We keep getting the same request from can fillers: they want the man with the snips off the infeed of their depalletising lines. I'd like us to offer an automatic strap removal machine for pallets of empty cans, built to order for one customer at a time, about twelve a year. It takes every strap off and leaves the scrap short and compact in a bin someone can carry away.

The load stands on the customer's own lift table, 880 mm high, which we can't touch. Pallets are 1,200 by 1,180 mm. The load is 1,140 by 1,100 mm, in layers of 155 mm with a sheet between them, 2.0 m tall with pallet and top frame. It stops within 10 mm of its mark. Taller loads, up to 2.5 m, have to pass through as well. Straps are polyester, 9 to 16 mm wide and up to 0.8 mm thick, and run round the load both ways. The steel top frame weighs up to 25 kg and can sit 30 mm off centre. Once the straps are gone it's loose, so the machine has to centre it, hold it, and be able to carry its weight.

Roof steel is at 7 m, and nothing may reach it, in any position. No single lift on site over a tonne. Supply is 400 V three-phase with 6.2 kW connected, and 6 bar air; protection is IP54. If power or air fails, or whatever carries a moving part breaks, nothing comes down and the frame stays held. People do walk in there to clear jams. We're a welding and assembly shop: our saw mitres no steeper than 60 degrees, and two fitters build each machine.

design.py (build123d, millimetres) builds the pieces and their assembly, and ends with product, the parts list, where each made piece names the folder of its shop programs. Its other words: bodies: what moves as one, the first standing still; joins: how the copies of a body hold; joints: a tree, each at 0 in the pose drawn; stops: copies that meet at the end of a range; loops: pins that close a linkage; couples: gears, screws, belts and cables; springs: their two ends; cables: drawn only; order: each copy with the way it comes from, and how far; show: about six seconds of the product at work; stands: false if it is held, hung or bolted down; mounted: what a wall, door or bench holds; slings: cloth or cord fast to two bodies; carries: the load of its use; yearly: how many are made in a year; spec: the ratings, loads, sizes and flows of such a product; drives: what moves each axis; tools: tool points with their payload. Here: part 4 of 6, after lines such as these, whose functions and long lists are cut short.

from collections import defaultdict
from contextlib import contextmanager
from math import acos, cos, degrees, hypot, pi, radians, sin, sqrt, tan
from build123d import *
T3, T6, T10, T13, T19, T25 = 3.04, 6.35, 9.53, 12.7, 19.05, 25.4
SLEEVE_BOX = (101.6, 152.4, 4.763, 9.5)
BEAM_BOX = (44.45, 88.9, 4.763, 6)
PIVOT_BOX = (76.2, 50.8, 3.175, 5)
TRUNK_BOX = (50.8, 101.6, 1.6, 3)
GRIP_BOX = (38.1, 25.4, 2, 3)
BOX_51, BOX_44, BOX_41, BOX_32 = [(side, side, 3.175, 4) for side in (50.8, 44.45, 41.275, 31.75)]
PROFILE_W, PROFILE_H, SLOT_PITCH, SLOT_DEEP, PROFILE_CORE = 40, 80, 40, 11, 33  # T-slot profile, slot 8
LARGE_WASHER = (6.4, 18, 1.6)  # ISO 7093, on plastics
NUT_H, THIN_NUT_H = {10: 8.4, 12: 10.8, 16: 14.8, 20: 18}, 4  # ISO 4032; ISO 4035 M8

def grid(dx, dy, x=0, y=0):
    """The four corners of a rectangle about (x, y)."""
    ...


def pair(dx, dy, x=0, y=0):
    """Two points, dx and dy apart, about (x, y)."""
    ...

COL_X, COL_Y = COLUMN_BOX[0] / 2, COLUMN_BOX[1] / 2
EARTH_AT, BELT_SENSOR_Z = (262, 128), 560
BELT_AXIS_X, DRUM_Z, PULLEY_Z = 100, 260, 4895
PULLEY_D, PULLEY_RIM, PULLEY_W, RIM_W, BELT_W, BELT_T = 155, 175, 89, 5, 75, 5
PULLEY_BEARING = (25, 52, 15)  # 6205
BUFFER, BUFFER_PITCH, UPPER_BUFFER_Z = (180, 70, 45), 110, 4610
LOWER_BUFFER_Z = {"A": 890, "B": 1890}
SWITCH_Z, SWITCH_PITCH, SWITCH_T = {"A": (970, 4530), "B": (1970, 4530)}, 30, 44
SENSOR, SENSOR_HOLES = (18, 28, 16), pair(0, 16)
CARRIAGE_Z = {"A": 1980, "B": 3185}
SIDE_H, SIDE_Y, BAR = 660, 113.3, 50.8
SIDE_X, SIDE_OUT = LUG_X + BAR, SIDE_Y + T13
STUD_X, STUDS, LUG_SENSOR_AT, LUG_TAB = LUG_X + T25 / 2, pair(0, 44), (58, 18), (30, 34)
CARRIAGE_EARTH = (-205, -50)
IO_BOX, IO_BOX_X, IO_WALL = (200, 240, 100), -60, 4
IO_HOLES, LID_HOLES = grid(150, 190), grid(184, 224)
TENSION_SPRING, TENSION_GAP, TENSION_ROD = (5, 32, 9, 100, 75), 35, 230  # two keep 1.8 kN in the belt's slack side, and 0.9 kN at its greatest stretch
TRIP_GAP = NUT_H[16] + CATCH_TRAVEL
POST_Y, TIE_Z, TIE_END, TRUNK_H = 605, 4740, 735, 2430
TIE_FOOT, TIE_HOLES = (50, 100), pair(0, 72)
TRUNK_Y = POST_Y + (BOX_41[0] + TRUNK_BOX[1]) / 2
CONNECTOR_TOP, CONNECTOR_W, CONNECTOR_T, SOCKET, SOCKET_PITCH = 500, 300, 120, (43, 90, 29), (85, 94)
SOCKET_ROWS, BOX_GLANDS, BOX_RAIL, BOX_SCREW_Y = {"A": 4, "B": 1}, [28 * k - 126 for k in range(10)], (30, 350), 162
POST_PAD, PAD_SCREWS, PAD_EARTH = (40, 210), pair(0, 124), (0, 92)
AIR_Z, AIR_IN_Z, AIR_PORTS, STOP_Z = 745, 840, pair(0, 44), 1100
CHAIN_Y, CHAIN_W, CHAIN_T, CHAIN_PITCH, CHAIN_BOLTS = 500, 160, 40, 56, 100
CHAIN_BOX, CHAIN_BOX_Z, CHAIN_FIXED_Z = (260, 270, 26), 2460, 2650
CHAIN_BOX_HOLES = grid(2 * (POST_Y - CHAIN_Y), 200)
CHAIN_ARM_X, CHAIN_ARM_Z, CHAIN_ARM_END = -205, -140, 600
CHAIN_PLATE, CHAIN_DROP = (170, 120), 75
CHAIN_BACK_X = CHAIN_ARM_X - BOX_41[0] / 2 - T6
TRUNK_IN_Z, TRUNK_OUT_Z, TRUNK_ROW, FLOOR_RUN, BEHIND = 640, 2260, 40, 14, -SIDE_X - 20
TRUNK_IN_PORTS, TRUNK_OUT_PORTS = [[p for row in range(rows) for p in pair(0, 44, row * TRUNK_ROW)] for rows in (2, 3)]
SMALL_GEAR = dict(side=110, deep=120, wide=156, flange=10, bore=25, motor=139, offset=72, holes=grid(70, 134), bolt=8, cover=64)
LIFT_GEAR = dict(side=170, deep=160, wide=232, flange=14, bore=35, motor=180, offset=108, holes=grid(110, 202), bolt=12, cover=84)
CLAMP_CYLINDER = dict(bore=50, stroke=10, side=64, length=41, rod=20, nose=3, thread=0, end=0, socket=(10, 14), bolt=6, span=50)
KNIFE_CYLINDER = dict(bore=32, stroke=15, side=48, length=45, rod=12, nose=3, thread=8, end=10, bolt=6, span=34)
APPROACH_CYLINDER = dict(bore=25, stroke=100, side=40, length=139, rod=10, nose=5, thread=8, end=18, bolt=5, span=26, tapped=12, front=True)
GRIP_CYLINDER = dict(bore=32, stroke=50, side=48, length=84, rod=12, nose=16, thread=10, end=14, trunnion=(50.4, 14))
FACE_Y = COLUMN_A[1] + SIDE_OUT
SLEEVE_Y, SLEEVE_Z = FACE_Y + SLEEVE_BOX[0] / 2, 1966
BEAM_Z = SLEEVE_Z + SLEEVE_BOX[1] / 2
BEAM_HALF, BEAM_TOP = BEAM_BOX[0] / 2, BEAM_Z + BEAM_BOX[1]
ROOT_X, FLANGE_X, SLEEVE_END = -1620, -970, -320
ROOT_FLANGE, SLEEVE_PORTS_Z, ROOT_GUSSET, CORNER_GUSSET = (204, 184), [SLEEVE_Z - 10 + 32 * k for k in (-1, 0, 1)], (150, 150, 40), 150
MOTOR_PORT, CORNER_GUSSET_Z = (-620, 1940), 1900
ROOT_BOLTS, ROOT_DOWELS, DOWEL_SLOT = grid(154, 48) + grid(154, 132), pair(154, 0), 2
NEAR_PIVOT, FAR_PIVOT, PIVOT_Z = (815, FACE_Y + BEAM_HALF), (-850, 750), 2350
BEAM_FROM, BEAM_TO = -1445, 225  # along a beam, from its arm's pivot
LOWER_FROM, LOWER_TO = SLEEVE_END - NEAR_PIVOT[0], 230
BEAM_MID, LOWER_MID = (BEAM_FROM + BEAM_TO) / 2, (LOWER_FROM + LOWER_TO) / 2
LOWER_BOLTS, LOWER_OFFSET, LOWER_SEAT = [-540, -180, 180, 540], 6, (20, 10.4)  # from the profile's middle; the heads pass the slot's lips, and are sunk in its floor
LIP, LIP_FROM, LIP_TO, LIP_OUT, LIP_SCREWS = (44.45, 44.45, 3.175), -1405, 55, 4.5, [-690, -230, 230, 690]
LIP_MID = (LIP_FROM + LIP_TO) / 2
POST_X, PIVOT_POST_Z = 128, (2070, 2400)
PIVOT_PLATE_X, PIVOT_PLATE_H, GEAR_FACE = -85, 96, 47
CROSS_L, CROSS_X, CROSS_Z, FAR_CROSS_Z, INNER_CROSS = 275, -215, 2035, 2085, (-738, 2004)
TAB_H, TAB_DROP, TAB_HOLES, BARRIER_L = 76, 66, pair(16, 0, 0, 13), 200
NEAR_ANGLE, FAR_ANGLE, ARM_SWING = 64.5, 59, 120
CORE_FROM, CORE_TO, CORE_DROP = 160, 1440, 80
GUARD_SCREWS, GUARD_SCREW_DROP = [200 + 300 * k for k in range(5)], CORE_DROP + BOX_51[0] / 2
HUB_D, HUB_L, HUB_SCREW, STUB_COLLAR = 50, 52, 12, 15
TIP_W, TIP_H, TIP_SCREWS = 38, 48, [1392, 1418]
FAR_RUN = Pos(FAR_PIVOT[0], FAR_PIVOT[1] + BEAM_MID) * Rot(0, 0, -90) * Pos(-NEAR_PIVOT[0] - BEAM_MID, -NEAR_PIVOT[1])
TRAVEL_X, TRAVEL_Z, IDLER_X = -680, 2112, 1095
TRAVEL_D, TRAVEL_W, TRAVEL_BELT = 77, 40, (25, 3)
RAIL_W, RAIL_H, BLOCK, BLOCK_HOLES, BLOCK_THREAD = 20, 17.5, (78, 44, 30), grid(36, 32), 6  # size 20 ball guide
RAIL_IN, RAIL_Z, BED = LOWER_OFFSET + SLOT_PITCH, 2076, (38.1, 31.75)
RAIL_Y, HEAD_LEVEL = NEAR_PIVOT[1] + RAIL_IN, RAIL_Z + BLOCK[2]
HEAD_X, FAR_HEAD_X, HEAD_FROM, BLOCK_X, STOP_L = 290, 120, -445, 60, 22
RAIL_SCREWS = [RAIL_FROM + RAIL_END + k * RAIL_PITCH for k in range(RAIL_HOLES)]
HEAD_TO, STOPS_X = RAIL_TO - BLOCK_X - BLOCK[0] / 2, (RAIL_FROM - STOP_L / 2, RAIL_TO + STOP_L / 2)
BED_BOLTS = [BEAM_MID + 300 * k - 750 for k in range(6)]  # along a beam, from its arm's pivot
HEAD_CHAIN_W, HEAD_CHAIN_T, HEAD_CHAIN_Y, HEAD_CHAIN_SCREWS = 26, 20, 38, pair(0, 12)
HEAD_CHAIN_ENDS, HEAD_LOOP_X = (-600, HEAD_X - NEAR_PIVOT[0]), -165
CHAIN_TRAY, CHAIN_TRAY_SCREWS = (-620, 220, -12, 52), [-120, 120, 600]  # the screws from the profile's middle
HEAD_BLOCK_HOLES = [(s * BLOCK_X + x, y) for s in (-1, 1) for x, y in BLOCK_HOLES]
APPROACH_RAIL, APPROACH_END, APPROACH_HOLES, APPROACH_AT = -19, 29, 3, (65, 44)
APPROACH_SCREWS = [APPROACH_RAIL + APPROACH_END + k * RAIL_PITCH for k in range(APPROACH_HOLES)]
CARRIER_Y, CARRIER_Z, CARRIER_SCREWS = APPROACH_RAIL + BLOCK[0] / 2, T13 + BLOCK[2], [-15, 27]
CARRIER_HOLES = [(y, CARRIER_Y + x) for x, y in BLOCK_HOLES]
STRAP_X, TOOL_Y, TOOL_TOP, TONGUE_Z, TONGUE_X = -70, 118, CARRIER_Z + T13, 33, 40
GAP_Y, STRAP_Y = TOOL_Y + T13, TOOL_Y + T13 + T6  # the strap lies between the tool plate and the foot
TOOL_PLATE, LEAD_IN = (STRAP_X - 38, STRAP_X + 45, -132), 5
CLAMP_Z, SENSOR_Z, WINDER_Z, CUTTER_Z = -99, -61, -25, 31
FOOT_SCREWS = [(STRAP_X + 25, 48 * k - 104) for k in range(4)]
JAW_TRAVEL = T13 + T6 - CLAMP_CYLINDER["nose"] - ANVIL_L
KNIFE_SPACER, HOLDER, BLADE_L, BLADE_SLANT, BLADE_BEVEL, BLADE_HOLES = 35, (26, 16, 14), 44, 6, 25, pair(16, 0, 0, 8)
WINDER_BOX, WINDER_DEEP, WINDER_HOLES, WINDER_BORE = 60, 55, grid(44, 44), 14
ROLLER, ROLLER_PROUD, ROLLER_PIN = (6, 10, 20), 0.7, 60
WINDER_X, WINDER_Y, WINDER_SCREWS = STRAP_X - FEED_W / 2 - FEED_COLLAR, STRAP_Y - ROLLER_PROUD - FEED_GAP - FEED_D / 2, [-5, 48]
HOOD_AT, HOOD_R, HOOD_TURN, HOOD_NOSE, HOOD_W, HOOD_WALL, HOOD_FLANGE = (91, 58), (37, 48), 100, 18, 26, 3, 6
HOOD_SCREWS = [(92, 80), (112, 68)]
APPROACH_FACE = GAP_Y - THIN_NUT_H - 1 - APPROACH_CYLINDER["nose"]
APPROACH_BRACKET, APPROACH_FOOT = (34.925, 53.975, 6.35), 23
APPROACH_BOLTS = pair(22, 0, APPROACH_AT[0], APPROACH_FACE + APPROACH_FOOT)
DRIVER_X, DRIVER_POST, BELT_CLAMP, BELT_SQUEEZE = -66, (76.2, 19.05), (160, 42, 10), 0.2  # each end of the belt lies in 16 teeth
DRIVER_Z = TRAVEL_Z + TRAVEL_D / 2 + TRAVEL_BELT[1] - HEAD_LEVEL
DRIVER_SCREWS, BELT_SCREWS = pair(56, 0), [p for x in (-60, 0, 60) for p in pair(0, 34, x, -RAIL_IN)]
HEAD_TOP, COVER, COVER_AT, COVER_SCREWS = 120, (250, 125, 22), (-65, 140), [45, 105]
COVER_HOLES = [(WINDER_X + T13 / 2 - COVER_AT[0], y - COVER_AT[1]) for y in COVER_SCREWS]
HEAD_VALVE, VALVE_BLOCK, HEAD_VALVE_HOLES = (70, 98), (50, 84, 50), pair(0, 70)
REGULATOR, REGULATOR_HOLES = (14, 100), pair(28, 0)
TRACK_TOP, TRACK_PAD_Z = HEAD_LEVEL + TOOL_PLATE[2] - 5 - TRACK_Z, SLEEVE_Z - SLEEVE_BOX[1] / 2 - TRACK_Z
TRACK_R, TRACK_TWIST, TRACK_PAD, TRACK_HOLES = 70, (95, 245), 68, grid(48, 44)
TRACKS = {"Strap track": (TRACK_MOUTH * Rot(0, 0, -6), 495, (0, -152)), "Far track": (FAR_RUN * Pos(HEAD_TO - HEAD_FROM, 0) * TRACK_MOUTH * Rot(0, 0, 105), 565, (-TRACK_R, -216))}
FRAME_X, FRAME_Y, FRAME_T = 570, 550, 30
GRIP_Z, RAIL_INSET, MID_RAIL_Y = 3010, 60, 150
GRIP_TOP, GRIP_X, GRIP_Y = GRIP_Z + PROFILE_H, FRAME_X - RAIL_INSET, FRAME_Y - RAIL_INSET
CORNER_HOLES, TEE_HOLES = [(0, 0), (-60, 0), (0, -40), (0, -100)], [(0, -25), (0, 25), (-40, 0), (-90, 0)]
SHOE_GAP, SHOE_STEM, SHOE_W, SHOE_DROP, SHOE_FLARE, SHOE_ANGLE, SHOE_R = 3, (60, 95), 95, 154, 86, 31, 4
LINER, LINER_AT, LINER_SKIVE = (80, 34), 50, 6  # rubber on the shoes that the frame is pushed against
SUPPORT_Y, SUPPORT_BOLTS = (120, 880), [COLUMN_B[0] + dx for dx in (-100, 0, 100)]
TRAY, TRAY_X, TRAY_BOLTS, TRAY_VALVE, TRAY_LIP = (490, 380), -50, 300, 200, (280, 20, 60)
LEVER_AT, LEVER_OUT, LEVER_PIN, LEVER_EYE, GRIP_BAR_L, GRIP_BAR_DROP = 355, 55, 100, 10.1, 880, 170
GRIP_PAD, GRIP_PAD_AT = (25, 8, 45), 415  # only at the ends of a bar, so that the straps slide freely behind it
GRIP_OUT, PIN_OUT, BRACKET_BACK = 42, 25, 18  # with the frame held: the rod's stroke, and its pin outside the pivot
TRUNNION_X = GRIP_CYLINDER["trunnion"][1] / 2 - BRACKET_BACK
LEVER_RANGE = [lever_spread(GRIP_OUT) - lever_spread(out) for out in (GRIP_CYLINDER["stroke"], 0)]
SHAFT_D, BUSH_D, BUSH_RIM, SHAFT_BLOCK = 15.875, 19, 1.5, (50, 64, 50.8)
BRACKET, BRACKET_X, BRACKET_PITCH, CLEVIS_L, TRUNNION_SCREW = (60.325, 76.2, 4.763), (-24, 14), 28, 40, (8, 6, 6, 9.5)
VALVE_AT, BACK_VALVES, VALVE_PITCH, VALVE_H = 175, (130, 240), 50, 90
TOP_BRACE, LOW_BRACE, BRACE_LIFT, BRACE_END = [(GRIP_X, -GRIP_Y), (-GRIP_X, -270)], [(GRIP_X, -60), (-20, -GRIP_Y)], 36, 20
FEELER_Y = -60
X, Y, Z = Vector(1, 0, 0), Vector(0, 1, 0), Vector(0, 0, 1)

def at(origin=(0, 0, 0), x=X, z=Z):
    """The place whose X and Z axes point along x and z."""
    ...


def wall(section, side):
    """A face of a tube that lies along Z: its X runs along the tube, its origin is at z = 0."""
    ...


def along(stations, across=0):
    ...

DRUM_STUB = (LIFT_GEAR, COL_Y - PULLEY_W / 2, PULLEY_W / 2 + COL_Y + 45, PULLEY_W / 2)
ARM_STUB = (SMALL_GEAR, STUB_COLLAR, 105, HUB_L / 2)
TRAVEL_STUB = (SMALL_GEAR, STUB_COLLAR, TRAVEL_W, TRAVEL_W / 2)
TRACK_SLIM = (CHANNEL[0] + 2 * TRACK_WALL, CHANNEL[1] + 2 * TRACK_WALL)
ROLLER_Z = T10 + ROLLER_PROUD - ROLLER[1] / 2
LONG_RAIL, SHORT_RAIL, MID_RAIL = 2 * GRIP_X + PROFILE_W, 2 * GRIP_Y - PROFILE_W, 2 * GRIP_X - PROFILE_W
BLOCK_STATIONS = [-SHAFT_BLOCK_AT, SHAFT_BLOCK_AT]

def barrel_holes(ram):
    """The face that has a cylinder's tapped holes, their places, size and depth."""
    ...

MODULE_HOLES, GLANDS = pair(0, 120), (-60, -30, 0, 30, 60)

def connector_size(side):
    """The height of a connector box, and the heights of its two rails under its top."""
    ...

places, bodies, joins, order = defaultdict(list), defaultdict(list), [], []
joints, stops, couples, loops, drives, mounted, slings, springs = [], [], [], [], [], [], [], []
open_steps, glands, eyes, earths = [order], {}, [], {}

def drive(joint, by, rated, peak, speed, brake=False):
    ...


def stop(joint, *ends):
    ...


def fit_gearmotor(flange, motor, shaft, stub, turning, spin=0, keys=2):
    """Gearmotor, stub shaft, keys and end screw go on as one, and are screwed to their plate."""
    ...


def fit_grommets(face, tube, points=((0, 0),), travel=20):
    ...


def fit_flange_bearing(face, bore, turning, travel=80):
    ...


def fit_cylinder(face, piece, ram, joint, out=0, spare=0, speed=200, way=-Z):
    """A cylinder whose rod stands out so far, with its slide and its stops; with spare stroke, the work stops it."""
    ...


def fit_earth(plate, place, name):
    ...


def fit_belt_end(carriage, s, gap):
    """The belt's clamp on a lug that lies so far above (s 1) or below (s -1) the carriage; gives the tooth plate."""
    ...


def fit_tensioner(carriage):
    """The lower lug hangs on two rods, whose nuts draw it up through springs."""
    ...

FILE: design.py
def fit_lift(column, carriage, side, plate, trip, ratio):
    """Buffers, limit switches, top pulley, drum, drive, belt and clamps."""
    lift, drum, pulley = carriage.body, f"drum {side}", f"top pulley {side}"
    ends = []
    for z, end in ((LOWER_BUFFER_Z[side], -1), (UPPER_BUFFER_Z, 1)):
        for s in (-1, 1):
            buffer = column.put("Buffer", at((0, s * COL_Y, z), X, s * Y), s * Y)
            column.screws("Cap screw M8x25", at((0, s * (COL_Y + 15), z), X, s * Y), pair(BUFFER_PITCH, 0))
        ends.append((z - end * (BUFFER[1] + SIDE_H) / 2 - CARRIAGE_Z[side], plate, buffer))
    column.joint(lift, "slide", Z, [ends[0][0], ends[1][0]], (0, 0, CARRIAGE_Z[side]))
    stop(lift, *ends)
    for z in SWITCH_Z[side]:
        column.put("Limit switch", at((-COL_X, 0, z), Z, -X), -X)
        column.screws("Cap screw M5x50", at((-COL_X - SWITCH_T, 0, z), Z, -X), pair(SWITCH_PITCH, 0))
    watch = column.on(at((COL_X, 0, BELT_SENSOR_Z), Y, X))
    watch.put("Belt sensor", travel=30)
    watch.screws("Cap screw M4x25", Pos(0, 0, SENSOR[2]), SENSOR_HOLES)

    top = column.on(at((BELT_AXIS_X, 0, PULLEY_Z), X, Y))
    for s in (-1, 1):
        top.put("Outer spacer", at((0, 0, s * PULLEY_W / 2), X, s * Z), [-s * 60 * Z, 150 * X])  # faced to suit the welded cheeks
    with top.group(pulley, X, 220):
        wheel = top.put("Top pulley", body=pulley)
        top.put("Inner spacer", Pos(0, 0, PULLEY_BEARING[2] - PULLEY_W / 2))
        for s in (-1, 1):
            seat = at((0, 0, s * (PULLEY_W / 2 - PULLEY_BEARING[2])), X, s * Z)
            joins.append([top.unit([("Pulley bearing inner", seat, None), ("Pulley bearing outer", seat, pulley)], s * Z, 40)[1], wheel, "press"])
    top.put("Pulley axle", way=Z, travel=280)
    for s in (-1, 1):
        top.screws("Lock nut M20", top.washers(20, at((0, 0, s * COL_Y), X, s * Z)))
    top.joint(pulley, "hinge")

    foot = column.on(at((BELT_AXIS_X, COL_Y, DRUM_Z), Z, Y))
    spindle = foot.on(Rot(0, 0, -90), drum)
    toothed = spindle.put("Lift drum", Pos(0, 0, -COL_Y - PULLEY_W / 2), -X, 250)
    motor, _ = fit_gearmotor(foot, f"Lift gearmotor {side}", "Drum shaft", DRUM_STUB, drum, -90)
    spindle.screws("Set screw M8x16", at((-LIFT_GEAR["bore"] / 2 - 16, 0, -COL_Y), Z, -X), deep=PULLEY_D)
    fit_flange_bearing(foot.on(at((0, 0, -2 * COL_Y), X, -Z)), 35, drum)
    foot.joint(drum, "hinge")
    belt = foot.thread("Lift belt", Pos(0, 0, -COL_Y))
    fit_belt_end(trip, 1, TRIP_GAP)
    fit_tensioner(carriage)
    tooth = fit_belt_end(carriage, -1, TENSION_GAP)
    couples.append({"follows": drum, "drive": lift, "ratio": -360 / (pi * (PULLEY_D + BELT_T)), "between": [toothed, tooth], "belt": belt})
    couples.append({"follows": pulley, "drive": drum, "between": [wheel, toothed], "belt": belt})
    # 1.5 kW at 1430 rpm is 10 Nm; the gearbox passes 95 per cent of it to a pitch radius of 80 mm
    pull = round(10 * ratio * 0.95 / 0.08, -1)
    drive(lift, motor, pull, 1.5 * pull, round(1430 / ratio / 60 * pi * 160), True)


def fit_cable_post(column, carriage, side, s):
    """The carriage's box, post, trunking and energy chain, on the side s of the column."""
    case = carriage.on(at((IO_BOX_X, s * SIDE_OUT, 0), -s * X, s * Y))
    case.put("Carriage box")
    case.screws("Cap screw M6x12", Pos(0, 0, IO_WALL), IO_HOLES, IO_BOX[2])
    case.put("Fieldbus module", Pos(0, 0, IO_WALL + 8))
    case.screws("Cap screw M4x35", Pos(0, 0, IO_WALL + 8 + 28), MODULE_HOLES)
    case.put("Carriage box lid", Pos(0, 0, IO_BOX[2] - IO_WALL))
    case.screws("Button screw M5x12", Pos(0, 0, IO_BOX[2]), LID_HOLES)
    fit_earth(carriage, at((CARRIAGE_EARTH[0], s * SIDE_OUT, CARRIAGE_EARTH[1]), Z, s * Y), carriage.body)
    carriage.put("Lug sensor", at((STUD_X, s * (LUG_SENSOR_AT[0] + T6), SIDE_H / 2 + LUG_SENSOR_AT[1]), X, s * Y), s * Y, 30)

    front, back = [column.on(Pos(0, s * TRUNK_Y) * wall(TRUNK_BOX, way)) for way in (X, -X)]
    rails = [CONNECTOR_TOP + x for x in connector_size(side)[1]]
    with column.group(f"post {side}", s * Y, 200):
        foot = column.put("Post foot", Pos(0, s * (POST_Y + 50)))
        post = column.put("Post", Pos(0, s * POST_Y), weld=[foot])
        trunk = column.put("Trunking", Pos(0, s * TRUNK_Y), s * Y, weld=[foot, post])
        column.put("Trunk cap", Pos(0, s * TRUNK_Y, TRUNK_H), weld=[trunk])
        for z in rails:
            front.put("Box rail", Pos(z, 0), weld=[trunk])
        for face, z in ((front, AIR_Z), (back, STOP_Z)):
            face.put("Post pad", Pos(z, 0), weld=[trunk])
        tie = column.put("Tie bar", at((0, s * (COL_Y + T6), TIE_Z), X, s * Y), weld=[post])
        column.put("Tie foot", at((0, s * COL_Y, TIE_Z), X, s * Y), -s * Y, weld=[tie])
    column.screws("Cap screw M8x16", at((0, s * (COL_Y + T6), TIE_Z), X, s * Y), TIE_HOLES)
    mounted.append(foot)
    for face, z, ports in ((front, TRUNK_IN_Z, TRUNK_IN_PORTS), (front, AIR_IN_Z, AIR_PORTS), (back, TRUNK_OUT_Z, TRUNK_OUT_PORTS)):
        fit_grommets(face.on(Pos(z, 0)), trunk, ports)
    front.put(f"Connector box {side}", Pos(CONNECTOR_TOP, 0, T6))
    front.screws("Cap screw M6x10", Pos(0, 0, T6 + 3), [p for z in rails for p in pair(0, 2 * BOX_SCREW_Y, z)])
    for face, z, piece in ((front, AIR_Z, "Air manifold"), (back, STOP_Z, "Stop button")):
        face.put(piece, Pos(z, 0, T6))
        face.screws("Cap screw M6x10", Pos(z, 0, T6 + 3), PAD_SCREWS)
    fit_earth(front, Pos(AIR_Z, 0, T6) * Pos(PAD_EARTH) * Rot(0, 0, 180), f"post {side}")
    box = column.on(at((-BOX_41[0] / 2, s * CHAIN_Y, CHAIN_BOX_Z + CHAIN_BOX[1] / 2), -Y, -X))
    bolts = [(x, z) for x, z in CHAIN_BOX_HOLES if x * s < 0]
    box.rivet_nuts(6, Location(), bolts, post)
    box.put("Chain box")
    box.screws("Cap screw M6x20", Pos(0, 0, T3), bolts)

    with carriage.group(f"chain arm {side}", s * Y, 100):
        root = carriage.put("Tie foot", at((CHAIN_ARM_X, s * SIDE_OUT, CHAIN_ARM_Z), X, s * Y))
        arm = carriage.put("Chain arm", at((CHAIN_ARM_X, s * (SIDE_OUT + T6), CHAIN_ARM_Z), X, s * Y), s * Y, weld=[root])
        carriage.rivet_nuts(6, at((CHAIN_BACK_X + T6, s * CHAIN_Y, CHAIN_ARM_Z), Y, -X), pair(CHAIN_BOLTS, 0), arm)
        carriage.put("Chain plate", at((CHAIN_BACK_X, s * CHAIN_Y, CHAIN_ARM_Z), Y, X), -X)
        carriage.screws("Button screw M6x20", at((CHAIN_BACK_X, s * CHAIN_Y, CHAIN_ARM_Z), Y, -X), pair(CHAIN_BOLTS, 0))
    carriage.screws("Cap screw M8x16", at((CHAIN_ARM_X, s * (SIDE_OUT + T6), CHAIN_ARM_Z), X, s * Y), TIE_HOLES)
    chain = column.thread(f"Energy chain {side}", Pos(0, s * CHAIN_Y))
    slings.append([chain, "frame", carriage.body])  # stiff links that roll round one bend, as one flexible piece
    column.screws("Button screw M6x12", at((-BOX_41[0] / 2, s * CHAIN_Y, CHAIN_FIXED_Z), Y, X), pair(CHAIN_BOLTS, 0))
    carriage.screws("Button screw M6x16", at((CHAIN_BACK_X - 10, s * CHAIN_Y, CHAIN_ARM_Z - CHAIN_DROP), Y, -X), pair(CHAIN_BOLTS, 0))


def weld_cross_arm(root, to):
    """The root's Z runs along the arm and its Y up."""
    arm = root.put("Cross arm", weld=[to])
    root.put("Sensor tab", Pos(0, -TAB_DROP, CROSS_L), weld=[arm])
    return root


def fit_light_barrier(root):
    root.put("Light barrier", at((0, TAB_HOLES[0][1] - TAB_DROP, CROSS_L), X, -Z), -Y, 50)
    root.screws("Cap screw M4x12", Pos(0, -TAB_DROP, CROSS_L + T3), TAB_HOLES)
    eyes.append(root)

def weld_beam(beam, piece, out, sleeve, cross_z):
    """A beam with its pivot post; out is the side away from the load."""
    tube = beam.put(piece, at((0, 0, BEAM_Z + BEAM_BOX[1] / 2), Y, X), weld=[sleeve])
    foot = Pos(POST_X, out * (BEAM_HALF + PIVOT_BOX[1] / 2))
    post = beam.put("Pivot post", foot * Pos(0, 0, PIVOT_POST_Z[0]), out * Y, weld=[tube])
    beam.put("Post cap", foot * Pos(0, 0, PIVOT_POST_Z[1]), weld=[post])
    beam.put("Motor plate", at((0, out * GEAR_FACE, PIVOT_Z), X, -out * Y), -X, weld=[post])
    spacer = beam.put("Pivot spacer", at((POST_X, -BEAM_HALF, PIVOT_Z), X, Y), -out * Y, weld=[post])
    beam.put("Bearing plate", at((0, -out * BEAM_HALF, PIVOT_Z), X, -out * Y), -out * Y, weld=[spacer])
    return tube, weld_cross_arm(beam.on(at((CROSS_X, out * BEAM_HALF, cross_z), -out * X, out * Y)), tube)


def weld_travel_mounts(run, tube, to):
    """The plate of the travel drive, and the cheeks of its idler."""
    for y in (T6 - BEAM_HALF, BEAM_HALF):
        run.put("Tail cheek", Pos(*NEAR_PIVOT) * at((BEAM_TO, y, TRAVEL_Z), X, -Y), X, weld=[tube])
    return run.put("Travel plate", at((TRAVEL_X, FACE_Y, TRAVEL_Z), X, -Y), -Y, weld=[to])


def fit_profiles(beam, out, tube):
    top, under = [beam.on(Pos(x, 0, z) * Rot(0, 0, 90 + 90 * out)) for x, z in ((LIP_MID, BEAM_TOP), (LOWER_MID, BEAM_Z))]  # their Y points to the load
    top.rivet_nuts(5, Location(), along(LIP_SCREWS), tube)
    under.rivet_nuts(8, at((0, LOWER_OFFSET, 0), X, -Z), along(LOWER_BOLTS), tube)
    top.put("Strap lip", at((0, -BEAM_HALF - LIP_OUT, 0), Y, X))
    top.screws("Button screw M5x16", Pos(0, 0, LIP[2]), along(LIP_SCREWS))
    middle = LOWER_OFFSET + SLOT_PITCH / 2
    profile = under.put("Lower profile", at((0, middle, -PROFILE_W / 2), Z, X), -Z, 60)
    under.screws("Countersunk screw M8x45", at((0, LOWER_OFFSET, SLOT_DEEP - PROFILE_W), X, -Z), along(LOWER_BOLTS), SLOT_DEEP)
    beam.put("Profile cap", at((LOWER_TO, -out * middle, BEAM_Z - PROFILE_W / 2), Z, X), X, 20, press=[profile])


def fit_arm(beam, out, name, angle):
    pivot = beam.on(Pos(0, 0, PIVOT_Z))
    arm = pivot.on(Rot(0, angle, 0) * Rot(0, 0, 180), name)
    flange = pivot.on(at((0, out * GEAR_FACE, 0), -Z, out * Y))
    spin = 90 + out * angle
    hub = flange.on(Rot(0, 0, spin) * at((0, 0, -STUB_COLLAR), X, -Z), name)
    with arm.group(name, X, 200):
        core = arm.put("Arm core", at((0, 0, -GUARD_SCREW_DROP), Y, X))
        lever = arm.put("Arm lever", at((0, T13 / 2, 0), X, -Y), weld=[core])
        hub.put("Arm hub", weld=[lever])
        arm.rivet_nuts(6, Pos(0, 0, -CORE_DROP), along(TIP_SCREWS), core)
        for s in (-1, 1):
            arm.rivet_nuts(5, at((0, s * BOX_51[0] / 2, -GUARD_SCREW_DROP), X, s * Y), along(GUARD_SCREWS), core)
            arm.put("Arm guard", at((0, s * (BOX_51[0] + T3) / 2 + T3 / 2, 0), X, -Y), s * Y)
            arm.screws("Button screw M5x16", at((0, s * (BOX_51[0] / 2 + T3), -GUARD_SCREW_DROP), X, s * Y), along(GUARD_SCREWS))
        arm.put("Arm tip", at((CORE_TO, TIP_W / 2, -CORE_DROP), X, -Y))
        arm.step([arm.lay("Tip washer", Pos(x, 0, TIP_H - 20 - CORE_DROP)) for x in TIP_SCREWS], Z, 30)
        arm.screws("Button screw M6x45", Pos(0, 0, TIP_H - 20 - CORE_DROP + LARGE_WASHER[2]), along(TIP_SCREWS))
    motor, _ = fit_gearmotor(flange, "Arm gearmotor", "Arm shaft", ARM_STUB, name, spin)
    hub.screws("Set screw M8x12", at((-SMALL_GEAR["bore"] / 2 - 12, 0, HUB_SCREW), Z, -X))
    fit_flange_bearing(pivot.on(at((0, -out * (BEAM_HALF + T13), 0), X, -out * Y)), 25, name)
    pivot.joint(name, "hinge", Y, [-angle, ARM_SWING - angle])
    drive(name, motor, 105, 160, 90, True)  # 0.25 kW at 1350 rpm, 90:1, 66 per cent


def fit_winder(head, name):
    winder = head.on(at((WINDER_X, WINDER_Y, WINDER_Z), -Y, -X))
    spindle = winder.on(body=name)
    with head.group(f"{name} unit", Z, 150):
        head.put("Winder plate", at((WINDER_X, 0, 0), Y, X))
        motor = winder.unit([("Winder gearmotor", Location(), None), ("Winder gearmotor output", Location(), name)])
        winder.screws("Cap screw M5x65", Pos(0, 0, WINDER_DEEP), WINDER_HOLES)
        with spindle.group(f"{name} wheel", -Z, 100):
            wheel = spindle.put("Feed wheel")
            spindle.put("Key for 14 shaft", Pos(0, 0, (WINDER_DEEP - 1) / 2), X, 20, press=[wheel])
        spindle.put("Winder end washer", Pos(0, 0, WINDER_DEEP), Z, 20)
        spindle.screws("Button screw M5x12", Pos(0, 0, WINDER_DEEP + 2))
    head.screws("Countersunk screw M6x25", at((WINDER_X + T13 / 2, 0, 0), Y, -Z), along(WINDER_SCREWS))
    winder.joint(name, "hinge")
    drive(name, motor, 14.3, 36, 1125)  # 400 W at 3000 rpm, 16:1, 70 per cent; 0.59 m/s at the rim, as at the pinch roller


def fit_tools(tools, prefix):
    """Clamp, knife, sensor and foot on their plate."""
    face, clamp, cutter, roller = tools.on(at((0, TOOL_Y, 0), X, -Y)), f"{prefix}clamp", f"{prefix}cutter", f"{prefix}counter roller"
    with face.group(f"{prefix}strap tools", -Z, 150):
        face.put("Tool plate", Pos(0, 0, -T13))
        ram, jaw = CLAMP_CYLINDER, face.on(at((STRAP_X, CLAMP_Z, 0), X, -Z))
        fit_cylinder(jaw, "Clamp cylinder", ram, clamp, spare=ram["stroke"] - JAW_TRAVEL)  # 1180 N press the anvil's teeth into the strap
        face.screws("Cap screw M6x50", Pos(STRAP_X, CLAMP_Z, ram["length"]), pair(ram["span"], ram["span"]))
        anvil = jaw.put("Anvil", Pos(0, 0, ram["nose"]), Z, 30, body=clamp)
        face.put("Strap sensor", Pos(STRAP_X, SENSOR_Z), Z, 30)

        ram = KNIFE_CYLINDER
        posts = grid(ram["span"], ram["span"], STRAP_X, CUTTER_Z)
        knife = tools.on(Pos(STRAP_X, TOOL_Y - KNIFE_SPACER + ram["nose"], CUTTER_Z - HOLDER[2] / 2), cutter)
        face.step([face.lay("Knife spacer", Pos(p)) for p in posts], Z, 20)
        with face.group(f"{prefix}knife", Z, 60):
            fit_cylinder(face.on(at((STRAP_X, CUTTER_Z, KNIFE_SPACER), X, -Z)), "Knife cylinder", ram, cutter)
            knife.put("Blade holder", way=Y, travel=20)
            knife.put("Blade", Pos(0, 0, HOLDER[2]))
            knife.screws("Cap screw M4x12", Pos(0, 0, HOLDER[2] + T3), BLADE_HOLES)
        face.screws("Cap screw M6x90", Pos(0, 0, KNIFE_SPACER + ram["length"]), posts)

        face.put("Foot spacer", Pos(0, 0, -T13 - T6), -Z, 30)
        sole = face.on(Pos(0, 0, -T13 - T6 - T10))
        axle = sole.on(at((STRAP_X, WINDER_Z, ROLLER_Z), Y, X))
        with sole.group(f"{prefix}foot", -Z, 30):
            foot = sole.put("Strap foot")
            axle.put("Counter roller", Pos(0, 0, -ROLLER[2] / 2), Y, 20, body=roller)
            axle.put("Roller pin", Pos(0, 0, TOOL_PLATE[1] - STRAP_X - ROLLER_PIN), Z, ROLLER_PIN + 5, glue=[foot])
        sole.screws("Countersunk screw M6x25", at(z=-Z), [(x, -y) for x, y in FOOT_SCREWS])
    axle.joint(roller, "hinge")
    stop(clamp, (JAW_TRAVEL, anvil, foot))


def fit_head(head, prefix, way):
    """Built on the bench, and run onto the rail from its outer end."""
    tools, under, ram = head.on(body=f"{prefix}approach"), at(z=-Z), APPROACH_CYLINDER
    with head.group(f"{prefix}strap head", way, 950):
        head.put("Head plate")
        blocks = [head.put("Guide block", Pos(x, 0, -BLOCK[2]), -Z) for x in (-BLOCK_X, BLOCK_X)]
        head.screws("Cap screw M5x18", Pos(0, 0, T13), HEAD_BLOCK_HOLES)
        head.put("Approach rail", at((0, 0, T13), Y))
        head.screws("Cap screw M5x20", at((0, 0, T13 + RAIL_H - 8.5), Y), along(APPROACH_SCREWS))
        tools.put("Guide block", at((0, CARRIER_Y, T13), Y), -Y, 90)
        head.put("Valve terminal", Pos(HEAD_VALVE) * under, -Z)
        head.screws("Cap screw M5x25", Pos(*HEAD_VALVE, -14) * under, HEAD_VALVE_HOLES)
        head.put("Regulator", Pos(REGULATOR) * under, -Z)  # the foot goes out at 0.7 bar, 34 N, until it meets the layer sheets; it comes back at 6 bar
        head.screws("Cap screw M4x25", Pos(*REGULATOR, -16) * under, REGULATOR_HOLES)
        fit_winder(head, f"{prefix}winder")
        head.put("Driver post", Pos(DRIVER_X, 0, T13))
        head.put("Belt driver", Pos(DRIVER_X, 0, DRIVER_Z))
        head.screws("Cap screw M8x55", Pos(DRIVER_X, 0, DRIVER_Z + T10), DRIVER_SCREWS)

        nose = head.on(at((APPROACH_AT[0], APPROACH_FACE, APPROACH_AT[1]), X, Y))
        with head.group(f"{tools.body} cylinder", Z, 80):
            head.put("Approach bracket", at((APPROACH_AT[0], APPROACH_FACE, T13), Y, X))
            fit_cylinder(nose, "Approach cylinder", ram, tools.body, speed=100)  # drawn back, it presses the strap on the feed wheel
            nose.screws("Button screw M5x14", Pos(0, 0, APPROACH_BRACKET[2]), grid(ram["span"], ram["span"]))
        head.screws("Cap screw M6x16", Pos(0, 0, T13 + APPROACH_BRACKET[2]), APPROACH_BOLTS)
        tools.screws("Thin nut M8", at((APPROACH_AT[0], GAP_Y - THIN_NUT_H, APPROACH_AT[1]), X, Y))
        tools.put("Tool carrier", Pos(0, 0, CARRIER_Z))
        tools.screws("Cap screw M5x18", Pos(0, 0, TOOL_TOP), CARRIER_HOLES)
        fit_tools(tools, prefix)
        tools.screws("Cap screw M6x35", at((0, STRAP_Y, CARRIER_Z + T13 / 2), X, Y), along(CARRIER_SCREWS))
        tools.screws("Thin nut M8", at((APPROACH_AT[0], STRAP_Y, APPROACH_AT[1]), X, Y))
        side = head.on(at((WINDER_X + T13, 0, 0), Y, X))
        side.put("Strap hood", way=Y, travel=80)
        side.screws("Cap screw M5x16", Pos(0, 0, HOOD_FLANGE), HOOD_SCREWS)
        head.put("Head cover", Pos(*COVER_AT, HEAD_TOP))
        head.screws("Button screw M5x12", Pos(*COVER_AT, HEAD_TOP + T3), COVER_HOLES)
    return blocks


def fit_travel(run, prefix, tube, head_x, way):
    """Bed, rail, head, drive, idler and belt, in the sizes of the near beam; gives the head."""
    travel, driving, idling = [prefix + name for name in ("travel", "travel pulley", "idler")]
    side = run.on(at((NEAR_PIVOT[0], NEAR_PIVOT[1] + BEAM_HALF, RAIL_Z - BED[1] / 2), X, Y))
    side.rivet_nuts(8, Location(), along(BED_BOLTS), tube)
    run.put("Rail bed", at((0, NEAR_PIVOT[1] + BEAM_HALF + BED[0] / 2, RAIL_Z - BED[1] / 2), Y, X), Y, 50)
    side.screws("Cap screw M8x55", Pos(0, 0, BED[0]), along(BED_BOLTS))
    rail = run.on(Pos(0, RAIL_Y, RAIL_Z))
    rail.put("Travel rail")
    rail.screws("Cap screw M5x20", Pos(0, 0, RAIL_H - 8.5), along(RAIL_SCREWS))
    head = rail.on(Pos(head_x, 0, BLOCK[2]), travel)
    blocks = fit_head(head, prefix, way)
    ends = [rail.put("Rail stop", Pos(x, 0)) for x in STOPS_X]
    rail.screws("Cap screw M5x30", Pos(0, 0, RAIL_H + 1.5), along(STOPS_X))
    rail.joint(travel, "slide", X, [HEAD_FROM - head_x, HEAD_TO - head_x], (head_x, 0, 0))
    stop(travel, (HEAD_FROM - head_x, blocks[0], ends[0]), (HEAD_TO - head_x, blocks[1], ends[1]))

    flange = run.on(at((TRAVEL_X, FACE_Y - T13, TRAVEL_Z), Z, -Y))
    spindle = flange.on(Rot(0, 0, 180), driving)
    pulley = spindle.put("Travel pulley", Pos(0, 0, -STUB_COLLAR - TRAVEL_W), -X)
    motor, _ = fit_gearmotor(flange, "Travel gearmotor", "Travel shaft", TRAVEL_STUB, driving, 180)
    spindle.screws("Set screw M8x12", at((-SMALL_GEAR["bore"] / 2 - 12, 0, -STUB_COLLAR - TRAVEL_W / 2), Z, -X))
    flange.joint(driving, "hinge")
    tail = run.on(at((IDLER_X, NEAR_PIVOT[1], TRAVEL_Z), X, -Y))
    _, idler = tail.unit([("Idler axle", Location(), None), ("Idler pulley", Location(), idling)], Y)
    tail.screws("Hex bolt M10x60", Pos(0, 0, BEAM_HALF))
    tail.screws("Lock nut M10", at((0, 0, -BEAM_HALF), X, -Z))
    tail.joint(idling, "hinge")
    belt = run.thread("Travel belt", at((TRAVEL_X, NEAR_PIVOT[1], TRAVEL_Z), X, Y))
    clamp = head.put("Belt clamp", Pos(DRIVER_X, 0, DRIVER_Z), [-4 * Z, 300 * X, 50 * Y, 100 * Z])
    head.screws("Cap screw M4x16", Pos(DRIVER_X, 0, DRIVER_Z + T10), BELT_SCREWS)
    couples.append({"follows": driving, "drive": travel, "ratio": -360 / (pi * (TRAVEL_D + TRAVEL_BELT[1])), "between": [pulley, clamp], "belt": belt})
    couples.append({"follows": idling, "drive": driving, "between": [idler, pulley], "belt": belt})
    drive(travel, motor, 800, 1200, 390)  # 0.37 kW at 1400 rpm, 15:1, 85 per cent, on a 40 mm radius
    return head


def fit_head_chain(beam, out, head):
    tray = beam.on(Pos(0, -out * RAIL_IN, BEAM_Z - PROFILE_W))
    slings.append([tray.thread("Head chain", Pos(0, -out * HEAD_CHAIN_Y)), beam.body, head.body])  # as the big chains
    head.screws("Button screw M4x12", at((0, HEAD_CHAIN_Y, -4), X, -Z), HEAD_CHAIN_SCREWS)
    tray.put("Chain tray", at((0, 0, -T3 * (out < 0)), X, -out * Z), -Z, 50)
    tray.screws("Button screw M5x25", at((LOWER_MID, 0, -T3), X, -Z), along(CHAIN_TRAY_SCREWS))
    tray.screws("Button screw M4x8", at((HEAD_CHAIN_ENDS[0], -out * HEAD_CHAIN_Y, -T3), X, -Z), HEAD_CHAIN_SCREWS)


def fit_cantilever(carriage):
    joint, corner = carriage.on(at((FLANGE_X, SLEEVE_Y, SLEEVE_Z), Y, X)), FACE_Y + SLEEVE_BOX[0]
    far_run = carriage.on(FAR_RUN)
    with carriage.group("cantilever", X, 60):
        flange = joint.put("Sleeve flange")
        sleeve = carriage.put("Near sleeve", at((0, SLEEVE_Y, SLEEVE_Z), Y, X), X, weld=[flange])
        branch = carriage.put("Far sleeve", at((FAR_PIVOT[0], corner, SLEEVE_Z), -X, Y), Y, weld=[sleeve])
        carriage.put("Corner gusset", Pos(FAR_PIVOT[0] + SLEEVE_BOX[0] / 2, corner, CORNER_GUSSET_Z), X + Y, weld=[sleeve, branch])
        tube, outer = weld_beam(near_beam, "Beam", -1, sleeve, CROSS_Z)
        far_tube, far_cross = weld_beam(far_beam, "Far beam", 1, branch, FAR_CROSS_Z)
        plate = weld_travel_mounts(carriage, tube, sleeve)
        weld_travel_mounts(far_run, far_tube, far_tube)
        inner = weld_cross_arm(carriage.on(at((INNER_CROSS[0], FACE_Y - T13, INNER_CROSS[1]), X, -Y)), plate)
        for x, y in ROOT_DOWELS:
            joint.put("Dowel", Pos(x, y, -16), -Z, 40, press=[flange])
    fit_grommets(carriage.on(at((MOTOR_PORT[0], FACE_Y, MOTOR_PORT[1]), X, -Y)), sleeve)
    fit_grommets(carriage.on(at((FAR_PIVOT[0], corner, 0), Z, Y)), sleeve, along(SLEEVE_PORTS_Z), 400)
    joint.screws("Cap screw M16x35", at((0, 0, -T19), X, -Z), ROOT_BOLTS)
    for name, (place, _, pad) in TRACKS.items():
        under = carriage.on(place * Pos(pad) * at(z=-Z))
        under.rivet_nuts(6, Pos(0, 0, -TRACK_PAD_Z), TRACK_HOLES, sleeve)
        carriage.put(name, place, -Z, 120)
        under.step([under.lay("Track washer", Pos(x, y, -TRACK_SLIM[0] / 2)) for x, y in TRACK_HOLES], Z, 40)
        under.screws("Cap screw M6x25", Pos(0, 0, LARGE_WASHER[2] - TRACK_SLIM[0] / 2), TRACK_HOLES, 10)
    for cross in (outer, inner, far_cross):
        fit_light_barrier(cross)
    fit_profiles(near_beam, -1, tube)
    fit_profiles(far_beam, 1, far_tube)
    heads = fit_travel(carriage, "", tube, HEAD_X, X), fit_travel(far_run, "far ", far_tube, FAR_HEAD_X, -X)
    fit_head_chain(near_beam, -1, heads[0])
    fit_head_chain(far_beam, 1, heads[1])
    fit_arm(near_beam, -1, "near arm", NEAR_ANGLE)
    fit_arm(far_beam, 1, "far arm", FAR_ANGLE)
    return heads


def fit_grip(rail, name, stations):
    """Lever bar, cross shaft and two cylinders; the rail's X points outward, from its middle."""
    pivot = rail.on(at((LEVER_OUT, 0, 0), X, -Y))
    swing = pivot.on(body=name)
    for s in BLOCK_STATIONS:
        rail.put("Shaft block", at((PROFILE_W / 2, s + SHAFT_BLOCK[2] / 2, 0), X, -Y), X)
        rail.screws("Cap screw M8x75", at((PROFILE_W / 2 + SHAFT_BLOCK[0], s, 0), Z, X), pair(SLOT_PITCH, 0))
    with swing.group(name, X, 200):
        edge = swing.on(Pos(FRAME_X - GRIP_X - LEVER_OUT, -GRIP_BAR_DROP - GRIP_BOX[1] / 2))
        bar = edge.put("Grip bar", Pos(GRIP_PAD[1] + GRIP_BOX[0] / 2, 0, -GRIP_BAR_L / 2))
        levers = [swing.put("Grip lever", Pos(0, 0, z - T10 / 2), X, weld=[bar]) for z in stations]
        for lever, z in zip(levers, stations):
            s = 1 if z >= 0 else -1
            swing.put("Pivot bush", at((0, 0, z - s * T10 / 2), X, s * Z), -s * Z, 30, press=[lever])
        for z in (-GRIP_PAD_AT, GRIP_PAD_AT):
            edge.put("Grip pad", Pos(GRIP_PAD[1] / 2, 0, z), -X, 30, glue=[bar])
    pivot.put("Lever shaft", way=Z, travel=2 * LEVER_AT + 60)
    rail.screws("Set screw M6x8", at((LEVER_OUT + SHAFT_D / 2 + 8, 0, 0), Y, X), along(BLOCK_STATIONS))
    pivot.joint(name, "hinge", Z, LEVER_RANGE, after={"lift B": 400})
    ram = GRIP_CYLINDER
    for k, y in enumerate((-LEVER_AT, LEVER_AT), 1):
        face = rail.on(at((-BRACKET_BACK, y, LEVER_PIN), Z, X), f"{name} cylinder {k}")
        fork = face.on(Pos(0, 0, ram["nose"] + GRIP_OUT), f"{name} rod {k}")
        rail.put("Cylinder bracket", at((0, y, PROFILE_H / 2), Y, X))
        rail.screws("Cap screw M8x30", Pos(0, y, PROFILE_H / 2 + BRACKET[2]), pair(0, BRACKET_PITCH))
        with rail.group(face.body, Z, 80):
            fit_cylinder(face, "Grip cylinder", ram, fork.body, GRIP_OUT, speed=60)
            fork.put("Rod clevis", travel=30)
        for _, seat, _, _ in barrel_holes(ram):
            face.on(seat).put("Trunnion screw", travel=25)
        eye = fork.on(at((0, 10, CLEVIS_L), X, Y))
        eye.put("Clevis clip", Pos(0, 0, -21.1), -X, 20, snap=[eye.put("Clevis pin", travel=30)])
        rail.joint(face.body, "hinge", Y, origin=(TRUNNION_X, y, LEVER_PIN))
        loops.append({"between": [name, fork.body], "at": rail.point(LEVER_OUT + PIN_OUT, y, LEVER_PIN), "axis": rail.way(Y)})


def fit_gripper(carriage):
    middle = GRIP_Z + PROFILE_H / 2
    under, over = at((0, 0, GRIP_Z - T6), X, -Z), Pos(0, 0, GRIP_TOP)
    with carriage.group("gripper frame", -Z, 200):
        front = carriage.put("Front rail", at((0, -GRIP_Y, middle), Y, X))
        carriage.put("Left rail", at((-GRIP_X, 0, middle), -X, Y))
        carriage.put("Right rail", at((GRIP_X, 0, middle), X, -Y))
        back = carriage.put("Back rail", at((0, GRIP_Y, middle), Y, X))
        carriage.put("Middle rail", at((0, MID_RAIL_Y, middle), Y, X))
        for sx, sy in grid(2, 2):
            edge = Vector(sx * (FRAME_X + SHOE_GAP), sy * (FRAME_Y + SHOE_GAP), GRIP_Z - T6 - SHOE_DROP)
            with carriage.group(f"shoe {sx:+.0f} {sy:+.0f}", -Z, 100):
                welded = [carriage.put("Corner plate", at((sx * GRIP_X, sy * GRIP_Y, GRIP_Z - T6 * (sx * sy > 0)), sx * X, sx * sy * Z))]
                lined = []
                for out, inward in ((sx * X, -sy * Y), (sy * Y, -sx * X)):
                    shoe, hand = carriage.on(at(edge + inward * 0.05, out.cross(Z), out)), round(out.cross(Z).dot(inward))
                    welded.append(shoe.put("Right shoe" if hand > 0 else "Left shoe", weld=welded))
                    if out.dot(X + Y) < 0:
                        lined.append((shoe.on(Pos(hand * LINER_AT, 0)), welded[-1]))
                for face, shoe in lined:
                    face.put("Shoe liner", way=-Z, travel=5, glue=[shoe])
            carriage.screws("Cap screw M8x30", under, [(sx * (GRIP_X + x), -sy * (GRIP_Y + y)) for x, y in CORNER_HOLES])
            carriage.put("Profile cap", at((sx * LONG_RAIL / 2, sy * GRIP_Y, middle), Y, sx * X), sx * X, 20, press=[back if sy > 0 else front])
        for s in (-1, 1):
            carriage.put("Tee plate", at((s * GRIP_X, MID_RAIL_Y, GRIP_Z - T6), s * X, Z), -Z)
            carriage.screws("Cap screw M8x30", under, [(s * (GRIP_X + x), -MID_RAIL_Y - y) for x, y in TEE_HOLES])
        tray = carriage.on(Pos(TRAY_X, (GRIP_Y + MID_RAIL_Y) / 2, GRIP_Z - T3))
        sheet = tray.put("Valve tray", way=-Z)
        tray.screws("Cap screw M8x25", at(z=-Z), grid(TRAY_BOLTS, GRIP_Y - MID_RAIL_Y))
        tray.rivet_nuts(5, Pos(TRAY_VALVE, 0, T3), HEAD_VALVE_HOLES, sheet)
        tray.put("Valve terminal", Pos(TRAY_VALVE, 0, T3))
        tray.screws("Cap screw M5x25", Pos(TRAY_VALVE, 0, T3 + 14), HEAD_VALVE_HOLES)
        carriage.put("Feeler switch", Pos(-GRIP_X, FEELER_Y, GRIP_Z), -Z)
        carriage.screws("Cap screw M8x30", at((-GRIP_X, FEELER_Y, GRIP_Z - 6), X, -Z))
        for piece, ends, lift, screw in (("Low brace", LOW_BRACE, 0, "Cap screw M8x25"), ("Top brace", TOP_BRACE, BRACE_LIFT, "Cap screw M8x60")):
            if lift:
                carriage.step([carriage.lay("Brace spacer", over * Pos(*p)) for p in ends], Z, 50)
            run = Vector(*ends[1]) - Vector(*ends[0])
            carriage.put(piece, at((*ends[0], GRIP_TOP + lift + BOX_32[1] / 2), Z.cross(run), run))
            carriage.screws(screw, over * Pos(0, 0, lift + BOX_32[2]), ends, BOX_32[1])
        for place in [Pos(GRIP_X, y) for y in (-VALVE_AT, VALVE_AT)] + [Pos(x, GRIP_Y) * Rot(0, 0, 90) for x in BACK_VALVES]:
            carriage.put("Check valve block", over * place)
            carriage.screws("Cap screw M8x35", over * place * Pos(0, 0, 14), pair(0, VALVE_PITCH))
        fit_grip(carriage.on(Pos(GRIP_X, 0, middle)), "right grip", (-LEVER_AT, 0, LEVER_AT))
        fit_grip(carriage.on(Pos(0, GRIP_Y, middle) * Rot(0, 0, 90)), "back grip", (-LEVER_AT, LEVER_AT))
    carriage.screws("Cap screw M8x35", over * Pos(0, 0, T13), [(x, y) for x in SUPPORT_BOLTS for y in (MID_RAIL_Y, GRIP_Y)])
